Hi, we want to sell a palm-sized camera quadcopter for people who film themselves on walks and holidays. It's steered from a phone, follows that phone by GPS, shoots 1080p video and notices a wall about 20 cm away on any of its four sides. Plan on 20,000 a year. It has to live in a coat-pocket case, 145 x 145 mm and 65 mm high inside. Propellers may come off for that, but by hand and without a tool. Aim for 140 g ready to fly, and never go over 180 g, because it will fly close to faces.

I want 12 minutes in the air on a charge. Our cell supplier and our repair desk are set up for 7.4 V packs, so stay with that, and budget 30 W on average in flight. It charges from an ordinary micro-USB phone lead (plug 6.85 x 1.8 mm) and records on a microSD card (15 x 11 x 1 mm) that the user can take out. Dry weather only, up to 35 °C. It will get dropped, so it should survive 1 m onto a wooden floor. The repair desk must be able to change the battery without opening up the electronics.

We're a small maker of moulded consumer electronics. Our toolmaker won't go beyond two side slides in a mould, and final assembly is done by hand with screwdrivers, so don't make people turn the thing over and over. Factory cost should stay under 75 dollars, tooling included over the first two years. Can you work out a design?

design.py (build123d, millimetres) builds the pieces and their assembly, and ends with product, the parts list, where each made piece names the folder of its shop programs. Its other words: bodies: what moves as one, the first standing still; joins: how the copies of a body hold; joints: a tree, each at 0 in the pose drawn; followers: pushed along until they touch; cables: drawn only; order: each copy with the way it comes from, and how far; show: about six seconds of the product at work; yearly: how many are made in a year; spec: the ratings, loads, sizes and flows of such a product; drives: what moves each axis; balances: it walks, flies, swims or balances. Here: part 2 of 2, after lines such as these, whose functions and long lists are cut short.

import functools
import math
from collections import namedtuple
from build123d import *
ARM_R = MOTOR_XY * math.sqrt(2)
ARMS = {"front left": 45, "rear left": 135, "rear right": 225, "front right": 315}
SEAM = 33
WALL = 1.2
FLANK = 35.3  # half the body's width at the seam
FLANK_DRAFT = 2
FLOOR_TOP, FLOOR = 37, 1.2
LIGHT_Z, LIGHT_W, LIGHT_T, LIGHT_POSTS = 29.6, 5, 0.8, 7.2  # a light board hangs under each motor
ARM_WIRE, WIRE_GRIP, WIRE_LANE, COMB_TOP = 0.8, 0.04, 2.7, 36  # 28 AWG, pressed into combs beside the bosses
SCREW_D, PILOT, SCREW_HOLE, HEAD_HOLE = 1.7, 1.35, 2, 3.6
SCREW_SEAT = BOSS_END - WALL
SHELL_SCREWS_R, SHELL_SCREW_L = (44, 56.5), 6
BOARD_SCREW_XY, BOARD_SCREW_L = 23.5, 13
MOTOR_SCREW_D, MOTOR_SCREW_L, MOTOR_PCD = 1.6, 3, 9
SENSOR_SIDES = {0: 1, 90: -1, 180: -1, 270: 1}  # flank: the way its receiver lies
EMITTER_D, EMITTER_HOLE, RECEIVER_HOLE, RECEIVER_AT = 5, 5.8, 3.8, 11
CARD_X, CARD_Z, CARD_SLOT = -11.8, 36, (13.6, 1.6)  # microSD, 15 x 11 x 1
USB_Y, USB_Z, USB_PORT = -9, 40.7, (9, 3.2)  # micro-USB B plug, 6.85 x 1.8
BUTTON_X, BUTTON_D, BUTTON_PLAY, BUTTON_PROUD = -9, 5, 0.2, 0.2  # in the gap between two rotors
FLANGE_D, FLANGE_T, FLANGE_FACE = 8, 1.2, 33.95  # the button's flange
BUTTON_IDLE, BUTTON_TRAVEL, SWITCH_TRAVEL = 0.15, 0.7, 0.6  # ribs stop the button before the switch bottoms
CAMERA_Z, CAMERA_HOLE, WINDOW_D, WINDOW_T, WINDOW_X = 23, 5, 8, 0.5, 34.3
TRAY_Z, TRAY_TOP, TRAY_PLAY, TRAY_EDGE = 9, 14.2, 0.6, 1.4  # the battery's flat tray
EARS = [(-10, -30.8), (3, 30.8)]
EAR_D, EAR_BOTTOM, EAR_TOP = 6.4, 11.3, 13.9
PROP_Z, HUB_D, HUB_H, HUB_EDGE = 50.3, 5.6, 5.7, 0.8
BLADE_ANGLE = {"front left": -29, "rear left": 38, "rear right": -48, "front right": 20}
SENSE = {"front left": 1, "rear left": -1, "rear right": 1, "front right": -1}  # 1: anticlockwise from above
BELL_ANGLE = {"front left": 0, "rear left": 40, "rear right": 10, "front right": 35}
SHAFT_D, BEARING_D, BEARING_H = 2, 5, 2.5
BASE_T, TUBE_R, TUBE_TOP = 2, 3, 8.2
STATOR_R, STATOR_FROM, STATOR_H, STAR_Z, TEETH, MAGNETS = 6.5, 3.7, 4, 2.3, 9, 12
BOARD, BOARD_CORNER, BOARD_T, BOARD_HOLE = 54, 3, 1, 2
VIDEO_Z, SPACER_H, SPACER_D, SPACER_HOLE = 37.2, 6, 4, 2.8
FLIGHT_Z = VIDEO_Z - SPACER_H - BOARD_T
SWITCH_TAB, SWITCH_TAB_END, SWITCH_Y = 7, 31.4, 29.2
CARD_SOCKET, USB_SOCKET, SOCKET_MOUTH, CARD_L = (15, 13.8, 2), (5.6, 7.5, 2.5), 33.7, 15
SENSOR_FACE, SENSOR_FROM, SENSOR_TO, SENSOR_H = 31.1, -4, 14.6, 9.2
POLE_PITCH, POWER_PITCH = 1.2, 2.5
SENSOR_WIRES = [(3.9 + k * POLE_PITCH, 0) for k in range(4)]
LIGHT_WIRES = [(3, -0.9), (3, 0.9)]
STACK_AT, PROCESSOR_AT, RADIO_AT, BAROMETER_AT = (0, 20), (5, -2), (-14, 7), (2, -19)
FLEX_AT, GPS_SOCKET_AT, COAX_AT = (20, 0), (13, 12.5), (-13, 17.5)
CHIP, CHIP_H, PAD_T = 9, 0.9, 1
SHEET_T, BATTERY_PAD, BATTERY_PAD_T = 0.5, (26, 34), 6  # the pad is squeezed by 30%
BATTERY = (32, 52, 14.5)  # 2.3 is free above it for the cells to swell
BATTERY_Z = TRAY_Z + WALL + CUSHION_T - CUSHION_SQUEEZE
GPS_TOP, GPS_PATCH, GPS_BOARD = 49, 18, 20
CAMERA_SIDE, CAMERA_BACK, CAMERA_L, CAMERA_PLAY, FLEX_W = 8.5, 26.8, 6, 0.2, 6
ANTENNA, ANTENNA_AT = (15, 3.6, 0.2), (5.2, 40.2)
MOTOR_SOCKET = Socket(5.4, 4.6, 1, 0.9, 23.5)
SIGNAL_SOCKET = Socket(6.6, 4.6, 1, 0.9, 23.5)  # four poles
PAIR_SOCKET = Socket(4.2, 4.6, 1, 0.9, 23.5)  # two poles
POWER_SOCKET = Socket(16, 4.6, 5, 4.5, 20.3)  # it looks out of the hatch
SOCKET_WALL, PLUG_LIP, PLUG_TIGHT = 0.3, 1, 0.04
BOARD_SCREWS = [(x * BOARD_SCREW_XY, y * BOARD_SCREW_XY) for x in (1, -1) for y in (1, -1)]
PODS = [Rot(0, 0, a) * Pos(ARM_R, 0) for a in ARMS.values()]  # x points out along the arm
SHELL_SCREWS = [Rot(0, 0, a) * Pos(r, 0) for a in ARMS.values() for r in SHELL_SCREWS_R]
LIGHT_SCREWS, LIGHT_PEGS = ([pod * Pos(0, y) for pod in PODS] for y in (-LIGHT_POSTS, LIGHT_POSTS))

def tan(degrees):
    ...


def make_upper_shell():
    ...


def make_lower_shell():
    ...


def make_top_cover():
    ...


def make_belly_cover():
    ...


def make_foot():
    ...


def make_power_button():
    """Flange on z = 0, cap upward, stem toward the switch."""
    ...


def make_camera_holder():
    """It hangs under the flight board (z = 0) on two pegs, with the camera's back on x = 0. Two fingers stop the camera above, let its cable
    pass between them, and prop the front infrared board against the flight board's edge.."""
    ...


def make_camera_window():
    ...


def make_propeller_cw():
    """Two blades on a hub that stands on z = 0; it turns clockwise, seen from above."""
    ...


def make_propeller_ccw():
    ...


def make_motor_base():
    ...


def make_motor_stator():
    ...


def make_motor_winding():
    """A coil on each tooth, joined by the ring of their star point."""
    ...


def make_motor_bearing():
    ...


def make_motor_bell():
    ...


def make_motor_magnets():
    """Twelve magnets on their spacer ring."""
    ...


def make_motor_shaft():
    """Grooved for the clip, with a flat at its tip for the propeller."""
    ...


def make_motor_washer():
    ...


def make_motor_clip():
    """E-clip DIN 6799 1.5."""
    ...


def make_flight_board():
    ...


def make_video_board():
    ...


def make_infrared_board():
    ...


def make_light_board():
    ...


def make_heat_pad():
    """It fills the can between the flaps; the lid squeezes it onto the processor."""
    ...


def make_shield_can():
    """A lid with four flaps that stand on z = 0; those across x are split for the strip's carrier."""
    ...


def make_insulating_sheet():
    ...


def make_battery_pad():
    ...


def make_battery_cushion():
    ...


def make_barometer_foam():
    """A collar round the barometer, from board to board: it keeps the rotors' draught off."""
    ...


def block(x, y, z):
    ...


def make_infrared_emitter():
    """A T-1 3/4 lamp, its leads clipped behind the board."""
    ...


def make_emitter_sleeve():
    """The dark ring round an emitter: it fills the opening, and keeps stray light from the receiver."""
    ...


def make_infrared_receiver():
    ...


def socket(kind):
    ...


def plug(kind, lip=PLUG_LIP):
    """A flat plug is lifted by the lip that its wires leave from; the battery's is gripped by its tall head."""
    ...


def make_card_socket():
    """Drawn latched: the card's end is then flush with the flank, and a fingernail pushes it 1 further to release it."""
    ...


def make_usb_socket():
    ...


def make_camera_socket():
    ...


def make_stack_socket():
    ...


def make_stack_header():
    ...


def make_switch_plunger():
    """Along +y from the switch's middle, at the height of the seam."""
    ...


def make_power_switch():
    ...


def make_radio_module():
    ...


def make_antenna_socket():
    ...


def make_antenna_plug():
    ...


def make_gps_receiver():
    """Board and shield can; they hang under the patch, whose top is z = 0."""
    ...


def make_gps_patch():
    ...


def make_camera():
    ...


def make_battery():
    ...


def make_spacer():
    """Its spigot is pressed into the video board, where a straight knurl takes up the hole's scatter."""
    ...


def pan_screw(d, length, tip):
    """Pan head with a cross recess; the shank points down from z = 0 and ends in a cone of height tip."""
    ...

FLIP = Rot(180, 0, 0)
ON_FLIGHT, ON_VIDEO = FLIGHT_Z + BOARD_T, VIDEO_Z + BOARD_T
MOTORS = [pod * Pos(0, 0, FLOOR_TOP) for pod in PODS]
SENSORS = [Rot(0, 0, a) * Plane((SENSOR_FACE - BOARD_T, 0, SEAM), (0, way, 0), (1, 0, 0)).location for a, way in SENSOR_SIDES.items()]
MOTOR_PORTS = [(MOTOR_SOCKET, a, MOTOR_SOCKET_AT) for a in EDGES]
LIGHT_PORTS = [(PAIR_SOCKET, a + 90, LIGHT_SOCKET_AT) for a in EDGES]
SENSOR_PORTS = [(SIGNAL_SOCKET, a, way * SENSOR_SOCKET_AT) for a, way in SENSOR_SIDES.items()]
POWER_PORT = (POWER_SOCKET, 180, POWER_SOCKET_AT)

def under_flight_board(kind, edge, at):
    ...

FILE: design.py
def rotor_place(name, z):
    return Rot(0, 0, ARMS[name]) * Pos(ARM_R, 0, z) * Rot(0, 0, BLADE_ANGLE[name] - ARMS[name])


def copies(piece, places):
    return [place * piece for place in places]


if __name__ == "__main__":
    cw, ccw = make_propeller_cw(), make_propeller_ccw()
    shell_screw = pan_screw(SCREW_D, SHELL_SCREW_L, 1.3)
    bells = [rotor_place(name, FLOOR_TOP) * Rot(0, 0, BELL_ANGLE[name] - BLADE_ANGLE[name]) for name in ARMS]
    motor_ports, sensor_ports, pair_ports = ([under_flight_board(*p) for p in ports] for ports in (MOTOR_PORTS, SENSOR_PORTS, LIGHT_PORTS))
    signal_ports = [*sensor_ports, Pos(*GPS_SOCKET_AT, ON_VIDEO)]
    antenna_y = FLANK - WALL - (ANTENNA_AT[1] - SEAM) * tan(FLANK_DRAFT)
    assembly = Compound(children=[
        Location() * make_upper_shell(),  # Upper shell-1
        Location() * make_lower_shell(),  # Lower shell-1
        Location() * make_top_cover(),  # Top cover-1
        Location() * make_belly_cover(),  # Belly cover-1
        *copies(make_foot(), PODS),  # Foot
        rotor_place("front left", PROP_Z) * ccw,  # Orange propeller CCW-1
        rotor_place("rear left", PROP_Z) * cw,  # Grey propeller CW-1
        rotor_place("rear right", PROP_Z) * ccw,  # Grey propeller CCW-1
        rotor_place("front right", PROP_Z) * cw,  # Orange propeller CW-1
        *copies(make_motor_base(), MOTORS),  # Motor base
        *copies(make_motor_stator(), MOTORS),  # Motor stator
        *copies(make_motor_winding(), MOTORS),  # Motor winding
        *copies(make_motor_bearing(), [m * Pos(0, 0, z) for z in (0, TUBE_TOP - BEARING_H) for m in MOTORS]),  # Motor bearing
        *copies(make_motor_bell(), bells),  # Motor bell
        *copies(make_motor_magnets(), bells),  # Motor magnets
        *copies(make_motor_shaft(), [rotor_place(name, FLOOR_TOP) for name in ARMS]),  # Motor shaft
        *copies(make_motor_washer(), MOTORS),  # Motor washer
        *copies(make_motor_clip(), MOTORS),  # Motor clip
        *copies(pan_screw(MOTOR_SCREW_D, MOTOR_SCREW_L, 0.2), [m * p * Pos(0, 0, -FLOOR) * FLIP for m in MOTORS for p in PolarLocations(MOTOR_PCD / 2, 4, 45)]),  # Motor screw
        *copies(shell_screw, [p * Pos(0, 0, SCREW_SEAT) * FLIP for p in SHELL_SCREWS]),  # Shell screw
        *copies(shell_screw, [Pos(*ear, EAR_TOP - WALL) * FLIP for ear in EARS]),  # Shell screw
        *copies(shell_screw, [p * Pos(0, 0, LIGHT_Z) * FLIP for p in LIGHT_SCREWS]),  # Shell screw
        *copies(pan_screw(SCREW_D, BOARD_SCREW_L, 1.3), [Pos(*p, FLIGHT_Z) * FLIP for p in BOARD_SCREWS]),  # Board screw
        *copies(make_spacer(), [Pos(*p, ON_FLIGHT) for p in BOARD_SCREWS]),  # Spacer
        Pos(0, 0, FLIGHT_Z) * make_flight_board(),  # Flight board-1
        Pos(*STACK_AT, ON_FLIGHT) * make_stack_socket(),  # Stack socket-1
        Pos(*BAROMETER_AT, ON_FLIGHT) * make_barometer_foam(),  # Barometer foam-1
        Pos(BUTTON_X, SWITCH_Y, ON_FLIGHT) * make_power_switch(),  # Power switch-1
        Pos(BUTTON_X, SWITCH_Y, ON_FLIGHT) * make_switch_plunger(),  # Switch plunger-1
        Pos(BUTTON_X, FLANGE_FACE, SEAM) * Rot(-90, 0, 0) * make_power_button(),  # Power button-1
        *copies(socket(MOTOR_SOCKET), motor_ports),  # Motor socket
        *copies(plug(MOTOR_SOCKET), motor_ports),  # Motor plug
        *copies(socket(SIGNAL_SOCKET), signal_ports),  # Four-pole socket
        *copies(plug(SIGNAL_SOCKET), signal_ports),  # Four-pole plug
        *copies(socket(PAIR_SOCKET), pair_ports),  # Two-pole socket
        *copies(plug(PAIR_SOCKET), pair_ports),  # Two-pole plug
        under_flight_board(*POWER_PORT) * socket(POWER_SOCKET),  # Battery socket-1
        under_flight_board(*POWER_PORT) * plug(POWER_SOCKET, 0),  # Battery plug-1
        Pos(0, 0, VIDEO_Z) * make_video_board(),  # Video board-1
        Pos(*STACK_AT, VIDEO_Z) * FLIP * make_stack_header(),  # Stack header-1
        Pos(CARD_X, CARD_SOCKET[0] / 2 - SOCKET_MOUTH, VIDEO_Z) * Rot(0, 0, -90) * FLIP * make_card_socket(),  # Card socket-1
        Pos(USB_SOCKET[0] / 2 - SOCKET_MOUTH, USB_Y, ON_VIDEO) * Rot(0, 0, 180) * make_usb_socket(),  # USB socket-1
        Pos(*FLEX_AT, ON_VIDEO) * make_camera_socket(),  # Camera socket-1
        Pos(*PROCESSOR_AT, ON_VIDEO) * block(CHIP, CHIP, CHIP_H),  # Image processor-1
        Pos(*PROCESSOR_AT, ON_VIDEO + CHIP_H) * make_heat_pad(),  # Heat pad-1
        Pos(*PROCESSOR_AT, ON_VIDEO) * make_shield_can(),  # Shield can-1
        Pos(*RADIO_AT, ON_VIDEO) * make_radio_module(),  # Radio module-1
        Pos(*COAX_AT, ON_VIDEO) * make_antenna_socket(),  # Antenna socket-1
        Pos(*COAX_AT, ON_VIDEO) * make_antenna_plug(),  # Antenna plug-1
        Pos(ANTENNA_AT[0], antenna_y, ANTENNA_AT[1]) * Rot(90 + FLANK_DRAFT, 0, 0) * block(*ANTENNA),  # Antenna-1
        *copies(make_infrared_board(), SENSORS),  # Infrared board
        *copies(make_infrared_emitter(), [s * Pos(0, 0, BOARD_T) for s in SENSORS]),  # Infrared emitter
        *copies(make_emitter_sleeve(), [s * Pos(0, 0, BOARD_T) for s in SENSORS]),  # Emitter sleeve
        *copies(make_infrared_receiver(), [s * Pos(RECEIVER_AT, 0, BOARD_T) for s in SENSORS]),  # Infrared receiver
        *copies(make_light_board(), [pod * Pos(0, 0, LIGHT_Z) * Rot(0, 0, 90) for pod in PODS]),  # Light board
        Pos(0, 0, GPS_TOP) * make_gps_patch(),  # GPS patch-1
        Pos(0, 0, GPS_TOP) * make_gps_receiver(),  # GPS receiver-1
        Pos(CAMERA_BACK, 0, FLIGHT_Z) * make_camera_holder(),  # Camera holder-1
        Pos(CAMERA_BACK, 0, CAMERA_Z) * Rot(0, 90, 0) * make_camera(),  # Camera-1
        Pos(WINDOW_X, 0, CAMERA_Z) * Rot(0, 90, 0) * make_camera_window(),  # Camera window-1
        Pos(0, 0, BATTERY_Z + BATTERY[2]) * make_insulating_sheet(),  # Insulating sheet-1
        Pos(0, 0, FLIGHT_Z - BATTERY_PAD_T) * make_battery_pad(),  # Battery pad-1
        Pos(0, 0, TRAY_Z + WALL) * make_battery_cushion(),  # Battery cushion-1
        Pos(0, 0, BATTERY_Z) * make_battery(),  # Battery-1
    ])


# The product

MOTOR = "brushless outrunner motor 1304, 3100 rpm/V, 0.9 ohm, 7.4 V, 3 A, shaft with a flat"
GPS = "GPS receiver module with 18 mm patch antenna, 3.3 V"
TACT = "side-push tact switch 4.5 x 3.4, 3.5 N, closes at 0.25 of 0.6 mm, signal, 12 V 50 mA"
FOUR = range(1, 5)
PROPELLERS = ["Orange propeller CCW-1", "Grey propeller CW-1", "Grey propeller CCW-1", "Orange propeller CW-1"]
TURNING = ["Motor bell", "Motor magnets", "Motor shaft", "Motor washer", "Motor clip"]
FLIGHT_PARTS = ["Stack socket-1", "Battery socket-1", *(f"{kind} socket-{k}" for kind in ("Motor", "Four-pole", "Two-pole") for k in FOUR)]
VIDEO_PARTS = ["Stack header-1", "Card socket-1", "USB socket-1", "Camera socket-1", "Image processor-1", "Radio module-1", "Antenna socket-1", "Four-pole socket-5", "Shield can-1"]
FOUR_WIRES = list(zip((-1.5, -0.5, 0.5, 1.5), ("white", "red", "black", "yellow")))  # place across the plug, in pitches
ABOVE, BELOW = [0, 0, 1], [0, 0, -1]


def made(folder, material, finish):
    return {"folder": folder, "material": material, "finish": finish}


def bought(name, material, finish, grams):
    return {"bought": name, "material": material, "finish": finish, "grams": grams}


def numbers(piece, count):
    return [f"{piece}-{k + 1}" for k in range(count)]


def turn(angle, x, y, z):
    c, s = math.cos(math.radians(angle)), math.sin(math.radians(angle))
    return [x * c - y * s, x * s + y * c, z]


def put(names, way, travel=40):
    return {"put": [names] if isinstance(names, str) else names, "from": way, "travel": travel}


def cable(d, colour, *points):
    """points: (angle of the frame about Z, place, direction)."""
    return {"d": d, "finish": f"{colour} plastic", "through": [["airframe", turn(a, *at), turn(a, *way)] for a, at, way in points]}


def laid(d, colour, angle, *corners):
    """A wire from corner to corner, in a frame turned about Z; each corner is rounded to three diameters."""
    corners = [Vector(corner) for corner in corners]
    ways = [(b - a).normalized() for a, b in zip(corners, corners[1:])]
    points = [(corners[0], ways[0])]
    for corner, before, after in zip(corners[1:], ways, ways[1:]):
        reach = 3 * d * tan(before.get_angle(after) / 2)
        points += [(corner - before * reach, before), (corner + after * reach, after)]
    points.append((corners[-1], ways[-1]))
    return cable(d, colour, *((angle, tuple(at), tuple(way)) for k, (at, way) in enumerate(points) if k == 0 or (at - points[k - 1][0]).length > 0.01))


def plug_end(port, across=0):
    """Where a wire goes into a flat plug under the flight board."""
    kind, edge, at = port
    return edge, (kind.out + kind.deep / 2 + PLUG_LIP, at + across * POLE_PITCH, FLIGHT_Z - kind.high - kind.head / 2), (-1, 0, 0)


def through_combs(arm, side, level):
    """The way along one side of an arm, stacked in the slots of its two combs, and out of its root."""
    inner, outer = SHELL_SCREWS_R
    y, z = side * WIRE_LANE, COMB_TOP - (level + 0.6) * (ARM_WIRE + 0.02)
    return [*((arm, (r, y, z), (-1, 0, 0)) for r in (outer + 1, inner - 0.8)),
            (arm, (inner - 7 + 0.3 * level, y + side * (3.2 + 0.8 * level), z - 1 - 0.4 * level), (-0.5, side * 0.7, -0.9))]


def motor_wires(arm, port):
    """Three phases: down through the pod's floor, along the arm, to the plug."""
    return [cable(ARM_WIRE, colour,
                  (arm, (ARM_R - 5.1, 0.9 * k, FLOOR_TOP + STAR_Z), (0, 0, -1)),
                  (arm, (ARM_R - 5.3, 0.9 * k, FLOOR_TOP + 0.3 + 0.3 * k), (-0.15, 0, -1)),
                  (arm, (ARM_R - 8.8, 0.9 * k - 0.6, SEAM + 1.2 + 0.3 * k), (-1, -0.3, 0)),
                  *through_combs(arm, -1, 1 - k), plug_end(port, k)) for k, colour in zip((-1, 0, 1), ("black", "red", "yellow"))]


def light_wires(arm, port):
    """Like the motors' wires they lie wholly in the upper shell, so the lower one comes off free."""
    return [cable(ARM_WIRE, colour,
                  (arm, (ARM_R - y, x, LIGHT_Z + LIGHT_T), (0, 0, 1)),
                  (arm, (ARM_R - y - 3 + 0.45 * k, x, SEAM + 0.4 - 0.45 * k), (-1, 0, 0)),
                  (arm, (ARM_R - 10.5, WIRE_LANE, SEAM + 1.2 - 0.45 * k), (-1, 0, 0.1)),
                  *through_combs(arm, 1, (k + 1) / 2), plug_end(port, k / 2)) for (x, y), k, colour in zip(LIGHT_WIRES, (-1, 1), ("black", "red"))]


def sensor_wires(port):
    """Four wires, some 33 long, from the front of an infrared board down in a loop and up to the plug.
    Where the board stands the other way up, they cross at the bottom of the loop."""
    way, front = math.copysign(1, port[2]), SENSOR_FACE + 1.8
    wires = []
    for (hole, _), (across, colour) in zip(SENSOR_WIRES, FOUR_WIRES):
        edge, (x, y, z), _ = plug_end(port, across)
        down, low = port[2] + way * across * POLE_PITCH, 17.5 + (across if way < 0 else 0)
        wires.append(laid(0.6, colour, edge, (SENSOR_FACE, way * hole, SEAM), (front, way * hole, SEAM), (front, way * hole, SEAM - 2.4), (front, down, SEAM - 9),
                          (front, down, low), (x + 1.8, y, low), (x + 1.8, y, z), (x, y, z)))
    return wires


def gps_wires():
    """A lead of some 60 that lies round the receiver: the lid is laid beside its opening while the plug is pressed in."""
    (x, y), top, end = GPS_SOCKET_AT, GPS_TOP - 3.8, ON_VIDEO + SIGNAL_SOCKET.high + SIGNAL_SOCKET.head / 2
    mouth, start, back, front = x + SIGNAL_SOCKET.deep / 2 + PLUG_LIP, -5, -15, 19.5
    return [laid(0.6, colour, 0, (start - 0.8 * k, -8, top), (start - 0.8 * k, back - 0.8 * k, top), (front + 0.8 * k, back - 0.8 * k, top - 1.5),
                 (front + 0.8 * k, y - 8, top - 1.5), (front + 0.8 * k, y + k * POLE_PITCH, end), (mouth, y + k * POLE_PITCH, end)) for k, colour in FOUR_WIRES]


def battery_wires():
    """Thermistor, cell tap, plus and minus, 70 and more long, in one plug that is pressed in with the pack lying outside the hatch.
    The lead then lies in a flat loop beside the pack."""
    kind, edge, at = POWER_PORT
    head, outer, near, far = FLIGHT_Z - kind.high - kind.head, kind.out + 7.2, -19, 18
    poles = [(0.6, "white", 1.8), (0.6, "blue", 2.5), (1.2, "red", 3.6), (1.2, "red", 4.85), (1.2, "black", 6.1), (1.2, "black", 7.35)]  # with their drop from the plug
    wires = []
    for k, (d, colour, drop) in enumerate(poles):
        y, low, high = at + (k - 2.5) * POWER_PITCH, head - drop, head - drop + 2.8
        wires.append(laid(d, colour, edge, (kind.out, y, head), (kind.out, y, low), (kind.out, -5, low), (kind.out, -14, high), (kind.out, near, high),
                          (outer, near, high), (outer, far, high), (BATTERY[0] / 2, far, high)))
    return wires


def antenna_wire():
    """Round the ribs to the antenna: its plug is led up through the lid's opening before the boards go in."""
    (x, y), z = COAX_AT, ON_VIDEO + 1.5
    return laid(0.8, "black", 0, (x, y + 3, z), (x, 25, z), (ANTENNA_AT[0], 25, ANTENNA_AT[1]), (ANTENNA_AT[0], FLANK - WALL - 0.45, ANTENNA_AT[1]))


def camera_cable():
    """Flat, FLEX_W wide, with a wider tail; it is latched in the open before the camera goes into its holder. Drawn round."""
    x, z = BOARD / 2 + 0.6, ON_VIDEO + 1
    return laid(0.2, "#c8791e", 0, (x, 0, CAMERA_Z + CAMERA_SIDE / 2), (x, 0, z + 3.5), (x - 2.2, 0, z + 3.5), (x - 2.2, 0, z), (FLEX_AT[0] + 0.5, 0, z))


product = {
    "name": "Palm camera quadcopter",
    "yearly": 20000,
    "balances": True,
    "pieces": {
        "Upper shell": made("upper_shell", "PC/ABS", "white plastic"),  # the motors heat their seats to 76 °C and more
        "Lower shell": made("lower_shell", "ABS", "white plastic"),
        "Top cover": made("top_cover", "ABS", "#101014 plastic"),
        "Belly cover": made("belly_cover", "ABS", "white plastic"),
        "Foot": made("foot", "PC", "#eeeeea plastic"),
        "Power button": made("power_button", "ABS", "white plastic"),
        "Orange propeller CW": made("propeller_cw", "PA6", "#ffa800 plastic"),
        "Orange propeller CCW": made("propeller_ccw", "PA6", "#ffa800 plastic"),
        "Grey propeller CW": made("propeller_cw", "PA6", "#93abbf plastic"),
        "Grey propeller CCW": made("propeller_ccw", "PA6", "#93abbf plastic"),
        "Camera holder": made("camera_holder", "ABS", "black plastic"),
        "Camera window": made("camera_window", "PC", "clear"),
        "Flight board": made("flight_board", "FR4", "green plastic"),
        "Video board": made("video_board", "FR4", "green plastic"),
        "Infrared board": made("infrared_board", "FR4", "green plastic"),
        "Light board": made("light_board", "FR4", "green plastic"),
        "Heat pad": made("heat_pad", "silicone", "#7aa0d0 rubber"),
        "Shield can": made("shield_can", "nickel silver", "nickel"),
        "Insulating sheet": made("insulating_sheet", "PET", "black plastic"),  # lies between the pack and the sockets
        "Battery pad": made("battery_pad", "foam", "dark grey foam"),
        "Battery cushion": made("battery_cushion", "foam", "dark grey foam"),
        "Barometer foam": made("barometer_foam", "foam", "dark grey foam"),
        "Motor base": {**bought(MOTOR, "aluminium", "aluminium", 0.5),
                       "threads": [{"male": False, "d": MOTOR_SCREW_D, "pitch": 0.35, "from": turn(a, MOTOR_PCD / 2, 0, 0), "to": turn(a, MOTOR_PCD / 2, 0, BASE_T)}
                                   for a in ARMS.values()]},
        "Motor stator": bought(MOTOR, "steel", "steel", 1.5),
        "Motor winding": bought(MOTOR, "copper", "copper", 0.9),
        "Motor bearing": bought(MOTOR, "steel", "steel", 0.17),  # 2 x 5 x 2.5, shielded
        "Motor bell": bought(MOTOR, "aluminium", "black paint", 1.3),
        "Motor magnets": bought(MOTOR, "steel", "nickel", 1.2),
        "Motor shaft": bought(MOTOR, "steel", "steel", 0.5),
        "Motor washer": bought(MOTOR, "brass", "brass", 0.01),
        "Motor clip": bought(MOTOR, "steel", "blackened steel", 0.02),
        "Motor screw": {"bought": "ISO7045 M1.6x3"},  # with a nylon locking patch
        "Shell screw": {"bought": "TAPPING 1.7x6"},
        "Board screw": {"bought": "TAPPING 1.7x13"},
        "Spacer": bought("nylon press-in spacer 4 x 2 x 6, knurled spigot", "PA6", "white plastic", 0.07),
        "Stack socket": bought("board-to-board socket 2 x 6, 1.27 mm, 1 A", "PA6", "black plastic", 0.15),
        "Stack header": bought("board-to-board header 2 x 6, 1.27 mm, 1 A", "PA6", "black plastic", 0.1),
        "Power switch": bought(TACT, "PA6", "steel", 0.06),
        "Switch plunger": bought(TACT, "PA6", "black plastic", 0.01),
        "Motor socket": bought("flat wire-to-board socket, 3 poles, 1.2 mm, 3 A", "PA6", "black plastic", 0.04),
        "Motor plug": bought("keyed plug, 3 poles, 1.2 mm, 3 A", "PA6", "white plastic", 0.03),
        "Four-pole socket": bought("flat wire-to-board socket, 4 poles, 1.2 mm, 2 A", "PA6", "black plastic", 0.05),
        "Four-pole plug": bought("keyed plug, 4 poles, 1.2 mm, 2 A", "PA6", "white plastic", 0.04),
        "Two-pole socket": bought("flat wire-to-board socket, 2 poles, 1.2 mm, 3 A", "PA6", "black plastic", 0.03),
        "Two-pole plug": bought("keyed plug, 2 poles, 1.2 mm, 3 A", "PA6", "white plastic", 0.02),
        "Battery socket": bought("upright wire-to-board socket, 6 poles, 2.5 mm, 8 A a pole", "PA6", "black plastic", 0.5),
        "Battery plug": bought("keyed plug, 6 poles, 2.5 mm, 8 A a pole", "PA6", "black plastic", 0.6),
        "Card socket": bought("microSD socket, push-push", "steel", "steel", 0.5),
        "USB socket": bought("micro-USB B socket, raised, 5 V 1.8 A", "steel", "steel", 0.25),
        "Camera socket": bought("flat-cable socket, 16 poles, 0.5 mm", "PA6", "#e8dfc4 plastic", 0.2),
        "Image processor": bought("image processor chip with memory, 1080p30, QFN-64, 0.8 W", "epoxy", "black plastic", 0.2),
        "Radio module": bought("Wi-Fi module 2.4 GHz, shielded, 3.3 V 0.5 W", "steel", "nickel", 0.6),
        "Antenna socket": bought("U.FL socket", "brass", "gold", 0.02),
        "Antenna plug": bought("U.FL plug", "brass", "gold", 0.04),
        "Antenna": bought("flexible strip antenna 2.4 GHz, self-adhesive", "PET", "black plastic", 0.05),
        "Infrared emitter": bought("infrared LED 5 mm, 940 nm, 1.3 V 20 mA 0.03 W", "epoxy", "#c8c0c4 plastic", 0.25),
        "Emitter sleeve": bought("heat-shrink sleeve, opaque", "PVC", "black plastic", 0.03),
        "Infrared receiver": bought("infrared receiver 38 kHz with daylight filter and demodulator, 940 nm, 3.3 V", "epoxy", "black plastic", 0.1),
        "GPS patch": bought(GPS, "ceramic", "#c9a27c plastic", 3),
        "GPS receiver": bought(GPS, "steel", "nickel", 1.8),
        "Camera": bought("phone camera module 15 MP, 1080p30, on a flat cable", "PC", "black plastic", 0.8),
        "Battery": bought("lithium-polymer battery 2S 7.4 V 1000 mAh 15C, with protection, 15 A fuse and thermistor", "lithium polymer", "#b8bcc4 plastic", 48),
    },
    "bodies": {
        "airframe": ["Upper shell-1"],
        **{f"{name} rotor": [PROPELLERS[k - 1], *(f"{part}-{k}" for part in TURNING)] for k, name in zip(FOUR, ARMS)},
        "button": ["Power button-1"],
        "plunger": ["Switch plunger-1"],
    },
    "joins": [
        # window, camera, its holder and the feet are bonded; lid, GPS, antenna, sheet and foams are on tape that peels off
        ["Top cover-1", "Upper shell-1", "glue"],
        ["GPS patch-1", "Top cover-1", "glue"],
        ["Antenna-1", "Upper shell-1", "glue"],
        ["Camera-1", "Camera holder-1", "glue"],
        ["Camera holder-1", "Flight board-1", "glue"],
        ["Camera window-1", "Lower shell-1", "glue"],
        ["Insulating sheet-1", "Battery-1", "glue"],
        ["Battery pad-1", "Flight board-1", "glue"],
        ["Battery cushion-1", "Belly cover-1", "glue"],
        ["Barometer foam-1", "Flight board-1", "glue"],
        *[[f"Foot-{k}", "Lower shell-1", "glue"] for k in FOUR],
        *[[f"Spacer-{k}", "Video board-1", "press"] for k in FOUR],
        *[[f"Emitter sleeve-{k}", f"Infrared emitter-{k}", "press"] for k in FOUR],
        *[[PROPELLERS[k - 1], f"Motor shaft-{k}", "press"] for k in FOUR],
        *[[f"Infrared {part}-{k}", f"Infrared board-{k}", "solder"] for part in ("emitter", "receiver") for k in FOUR],
        *[[part, "Flight board-1", "solder"] for part in (*FLIGHT_PARTS, "Power switch-1")],
        *[[part, "Video board-1", "solder"] for part in VIDEO_PARTS],
        # the plugs also click in behind small detents
        *[[f"{kind} plug-{k + 1}", f"{kind} socket-{k + 1}", "press"]
          for kind, count in (("Motor", 4), ("Four-pole", 5), ("Two-pole", 4), ("Battery", 1), ("Antenna", 1)) for k in range(count)],
    ],
    "joints": [
        *[{"name": name, "type": "hinge", "on": "airframe", "moves": f"{name} rotor", "at": turn(a, ARM_R, 0, FLOOR_TOP + TUBE_TOP / 2), "axis": ABOVE}
          for name, a in ARMS.items()],
        {"name": "power", "type": "slide", "on": "airframe", "moves": "button", "at": [BUTTON_X, FLANK, SEAM], "axis": [0, -1, 0], "range": [0, BUTTON_TRAVEL]},
        {"name": "contact", "type": "slide", "on": "airframe", "moves": "plunger", "at": [BUTTON_X, SWITCH_Y, SEAM], "axis": [0, -1, 0], "range": [0, SWITCH_TRAVEL]},
    ],
    "followers": [{"joint": "contact", "between": ["Switch plunger-1", "Power button-1"], "toward": -1}],
    # 3.1 mN m/A. Hover: 0.38 N a rotor at 10,200 rpm, 3.6 mN m, 1.4 A. Full throttle: 0.85 N at 14,700 rpm, 8 mN m, 2.9 A
    "drives": [{"joint": name, "by": [f"Motor stator-{k}", f"Motor magnets-{k}"], "rated": 0.005, "peak": 0.008, "speed": 88000} for k, name in zip(FOUR, ARMS)],
    # Rails
    #   VBAT    7.4 V from the battery (15 A fuse, plug 2 x 8 A), 4.1 A mean, 12.3 A peak, through a 1 milliohm shunt: the four bridges and the 3.3 V converter
    #           fused branches: lights 0.2 A, video board and charger 1 A through the stack, cell tap 0.25 A
    #   VBUS    5 V 1 A from the USB socket. The step-up charger takes 0.5 A, fills and balances the cells in 3.5 hours, and lights a lamp meanwhile;
    #           the video board takes up to 0.4 A to read the card, and then pauses the charger. A TVS array at the socket clamps VBUS and both data lines
    #   +3V3    0.3 A, flight board's converter: processor, gyroscope, compass, barometer, speed controllers, infrared boards
    #   video   from VBAT through a switch that the flight processor closes, else from VBUS: 3.3 V 0.5 A (radio, card, flash, GPS), 1.2 V 0.6 A (image processor), 2.8 V and 1.8 V 0.1 A (camera)
    # Loads
    #   each motor     its own bridge, three 28 AWG wires, 2.9 A; no encoder, no brake; a stall shows in the idle phase and at the shunt, and ends the drive
    #   lights         one low-side transistor for the front pair, one for the rear; two 28 AWG wires and 10 mA each, 12 on a full pack
    #   infrared       one low-side transistor pulses all emitters at 38 kHz, 20 mA each; each receiver demodulates, and has its input; four wires each
    #   GPS            serial port of the flight processor, four wires to the video board and through the stack
    #   camera         image processor, flat cable; antenna: radio module, coaxial lead
    #   power button   carries under 1 mA. A short push starts the converter; held for 1.5 s it stops it by a transistor of its own,
    #                  whatever the processor does: the speed controllers lose their supply, and all four bridges open
    "cables": [
        *[wire for a, port in zip(ARMS.values(), MOTOR_PORTS) for wire in motor_wires(a, port)],
        *[wire for a, port in zip(ARMS.values(), LIGHT_PORTS) for wire in light_wires(a, port)],
        *[wire for port in SENSOR_PORTS for wire in sensor_wires(port)],
        *battery_wires(),
        *gps_wires(),
        antenna_wire(),
        camera_cable(),
    ],
    # the upper shell lies on its back and takes all that has wires
    "order": [
        {"put": ["Upper shell-1"]},
        *[put([*(f"Motor {part}-{k}" for part in ("base", "stator", "winding", "bearing")), f"Motor bearing-{k + 4}", *(f"{part}-{k}" for part in TURNING)], ABOVE) for k in FOUR],
        put(numbers("Motor screw", 16), BELOW),
        put(numbers("Light board", 4), BELOW),
        put(numbers("Shell screw", 14)[10:], BELOW),
        {"put": ["Antenna-1"], "path": [[0, -1, 0], [0, 0, -30]]},
        *[step for k, angle in zip(FOUR, SENSOR_SIDES) for step in (
            {"group": f"sensor {k}", "steps": [{"put": [f"Infrared board-{k}"]}, put([f"Infrared emitter-{k}", f"Infrared receiver-{k}"], turn(angle, 1, 0, 0)),
                                               put(f"Emitter sleeve-{k}", turn(angle, 1, 0, 0))]},
            put(f"@sensor {k}", BELOW))],
        {"group": "flight", "steps": [
            {"put": ["Flight board-1"]},
            put(FLIGHT_PARTS[1:], BELOW), put("Stack socket-1", ABOVE), put(["Power switch-1", "Switch plunger-1"], ABOVE),
            put("Barometer foam-1", ABOVE), put(["Battery pad-1", "Camera holder-1"], BELOW)]},
        # boards and camera are joined on the bench, and go in as one on two pins
        {"group": "stack", "steps": [
            {"put": ["Video board-1"]},
            put(["Stack header-1", "Card socket-1", *numbers("Spacer", 4)], BELOW),
            put(["USB socket-1", "Camera socket-1", "Image processor-1", "Radio module-1", "Antenna socket-1", "Four-pole socket-5"], ABOVE),
            put("Heat pad-1", ABOVE), put("Shield can-1", ABOVE), put("@flight", BELOW), put("Camera-1", [1, 0, 0], 6)]},
        put("@stack", BELOW),
        put(numbers("Board screw", 4), BELOW),
        put("Antenna plug-1", ABOVE, 12),
        *[put(numbers(f"{kind} plug", 4), BELOW, 12) for kind in ("Motor", "Two-pole", "Four-pole")],
        put("Power button-1", BELOW),
        {"group": "underside", "steps": [{"put": ["Lower shell-1"]}, put(numbers("Foot", 4), BELOW), put("Camera window-1", [1, 0, 0])]},
        put("@underside", BELOW),
        put(numbers("Shell screw", 8), BELOW),
        # the pack lies beside the hatch, and the lid beside its opening, while their plugs are pressed in
        put("Battery plug-1", BELOW, 22),
        {"group": "pack", "steps": [{"put": ["Battery-1"]}, put("Insulating sheet-1", ABOVE)]},
        put("@pack", BELOW, 22),
        {"group": "door", "steps": [{"put": ["Belly cover-1"]}, put("Battery cushion-1", ABOVE)]},
        put("@door", BELOW),
        put(["Shell screw-9", "Shell screw-10"], BELOW),
        put("Four-pole plug-5", ABOVE, 12),
        {"group": "lid", "steps": [{"put": ["Top cover-1"]}, put(["GPS patch-1", "GPS receiver-1"], BELOW)]},
        put("@lid", ABOVE, 15),
        put(PROPELLERS, ABOVE),
    ],
    "show": [
        {"move": {"power": BUTTON_TRAVEL}, "seconds": 0.3},
        {"move": {"power": 0}, "light": True, "seconds": 0.3},
        {"move": {name: 360 * way for name, way in SENSE.items()}, "seconds": 1.4, "steady": True},
        {"move": {name: 2160 * way for name, way in SENSE.items()}, "seconds": 2.2, "steady": True},
        {"move": {name: 3960 * way + 360 for name, way in SENSE.items()}, "seconds": 1.8, "steady": True},
    ],
    "spec": {"grams": 140, "size": [None, None, 56], "volts": 7.4, "watts": 30, "run_hours": 0.2},
}
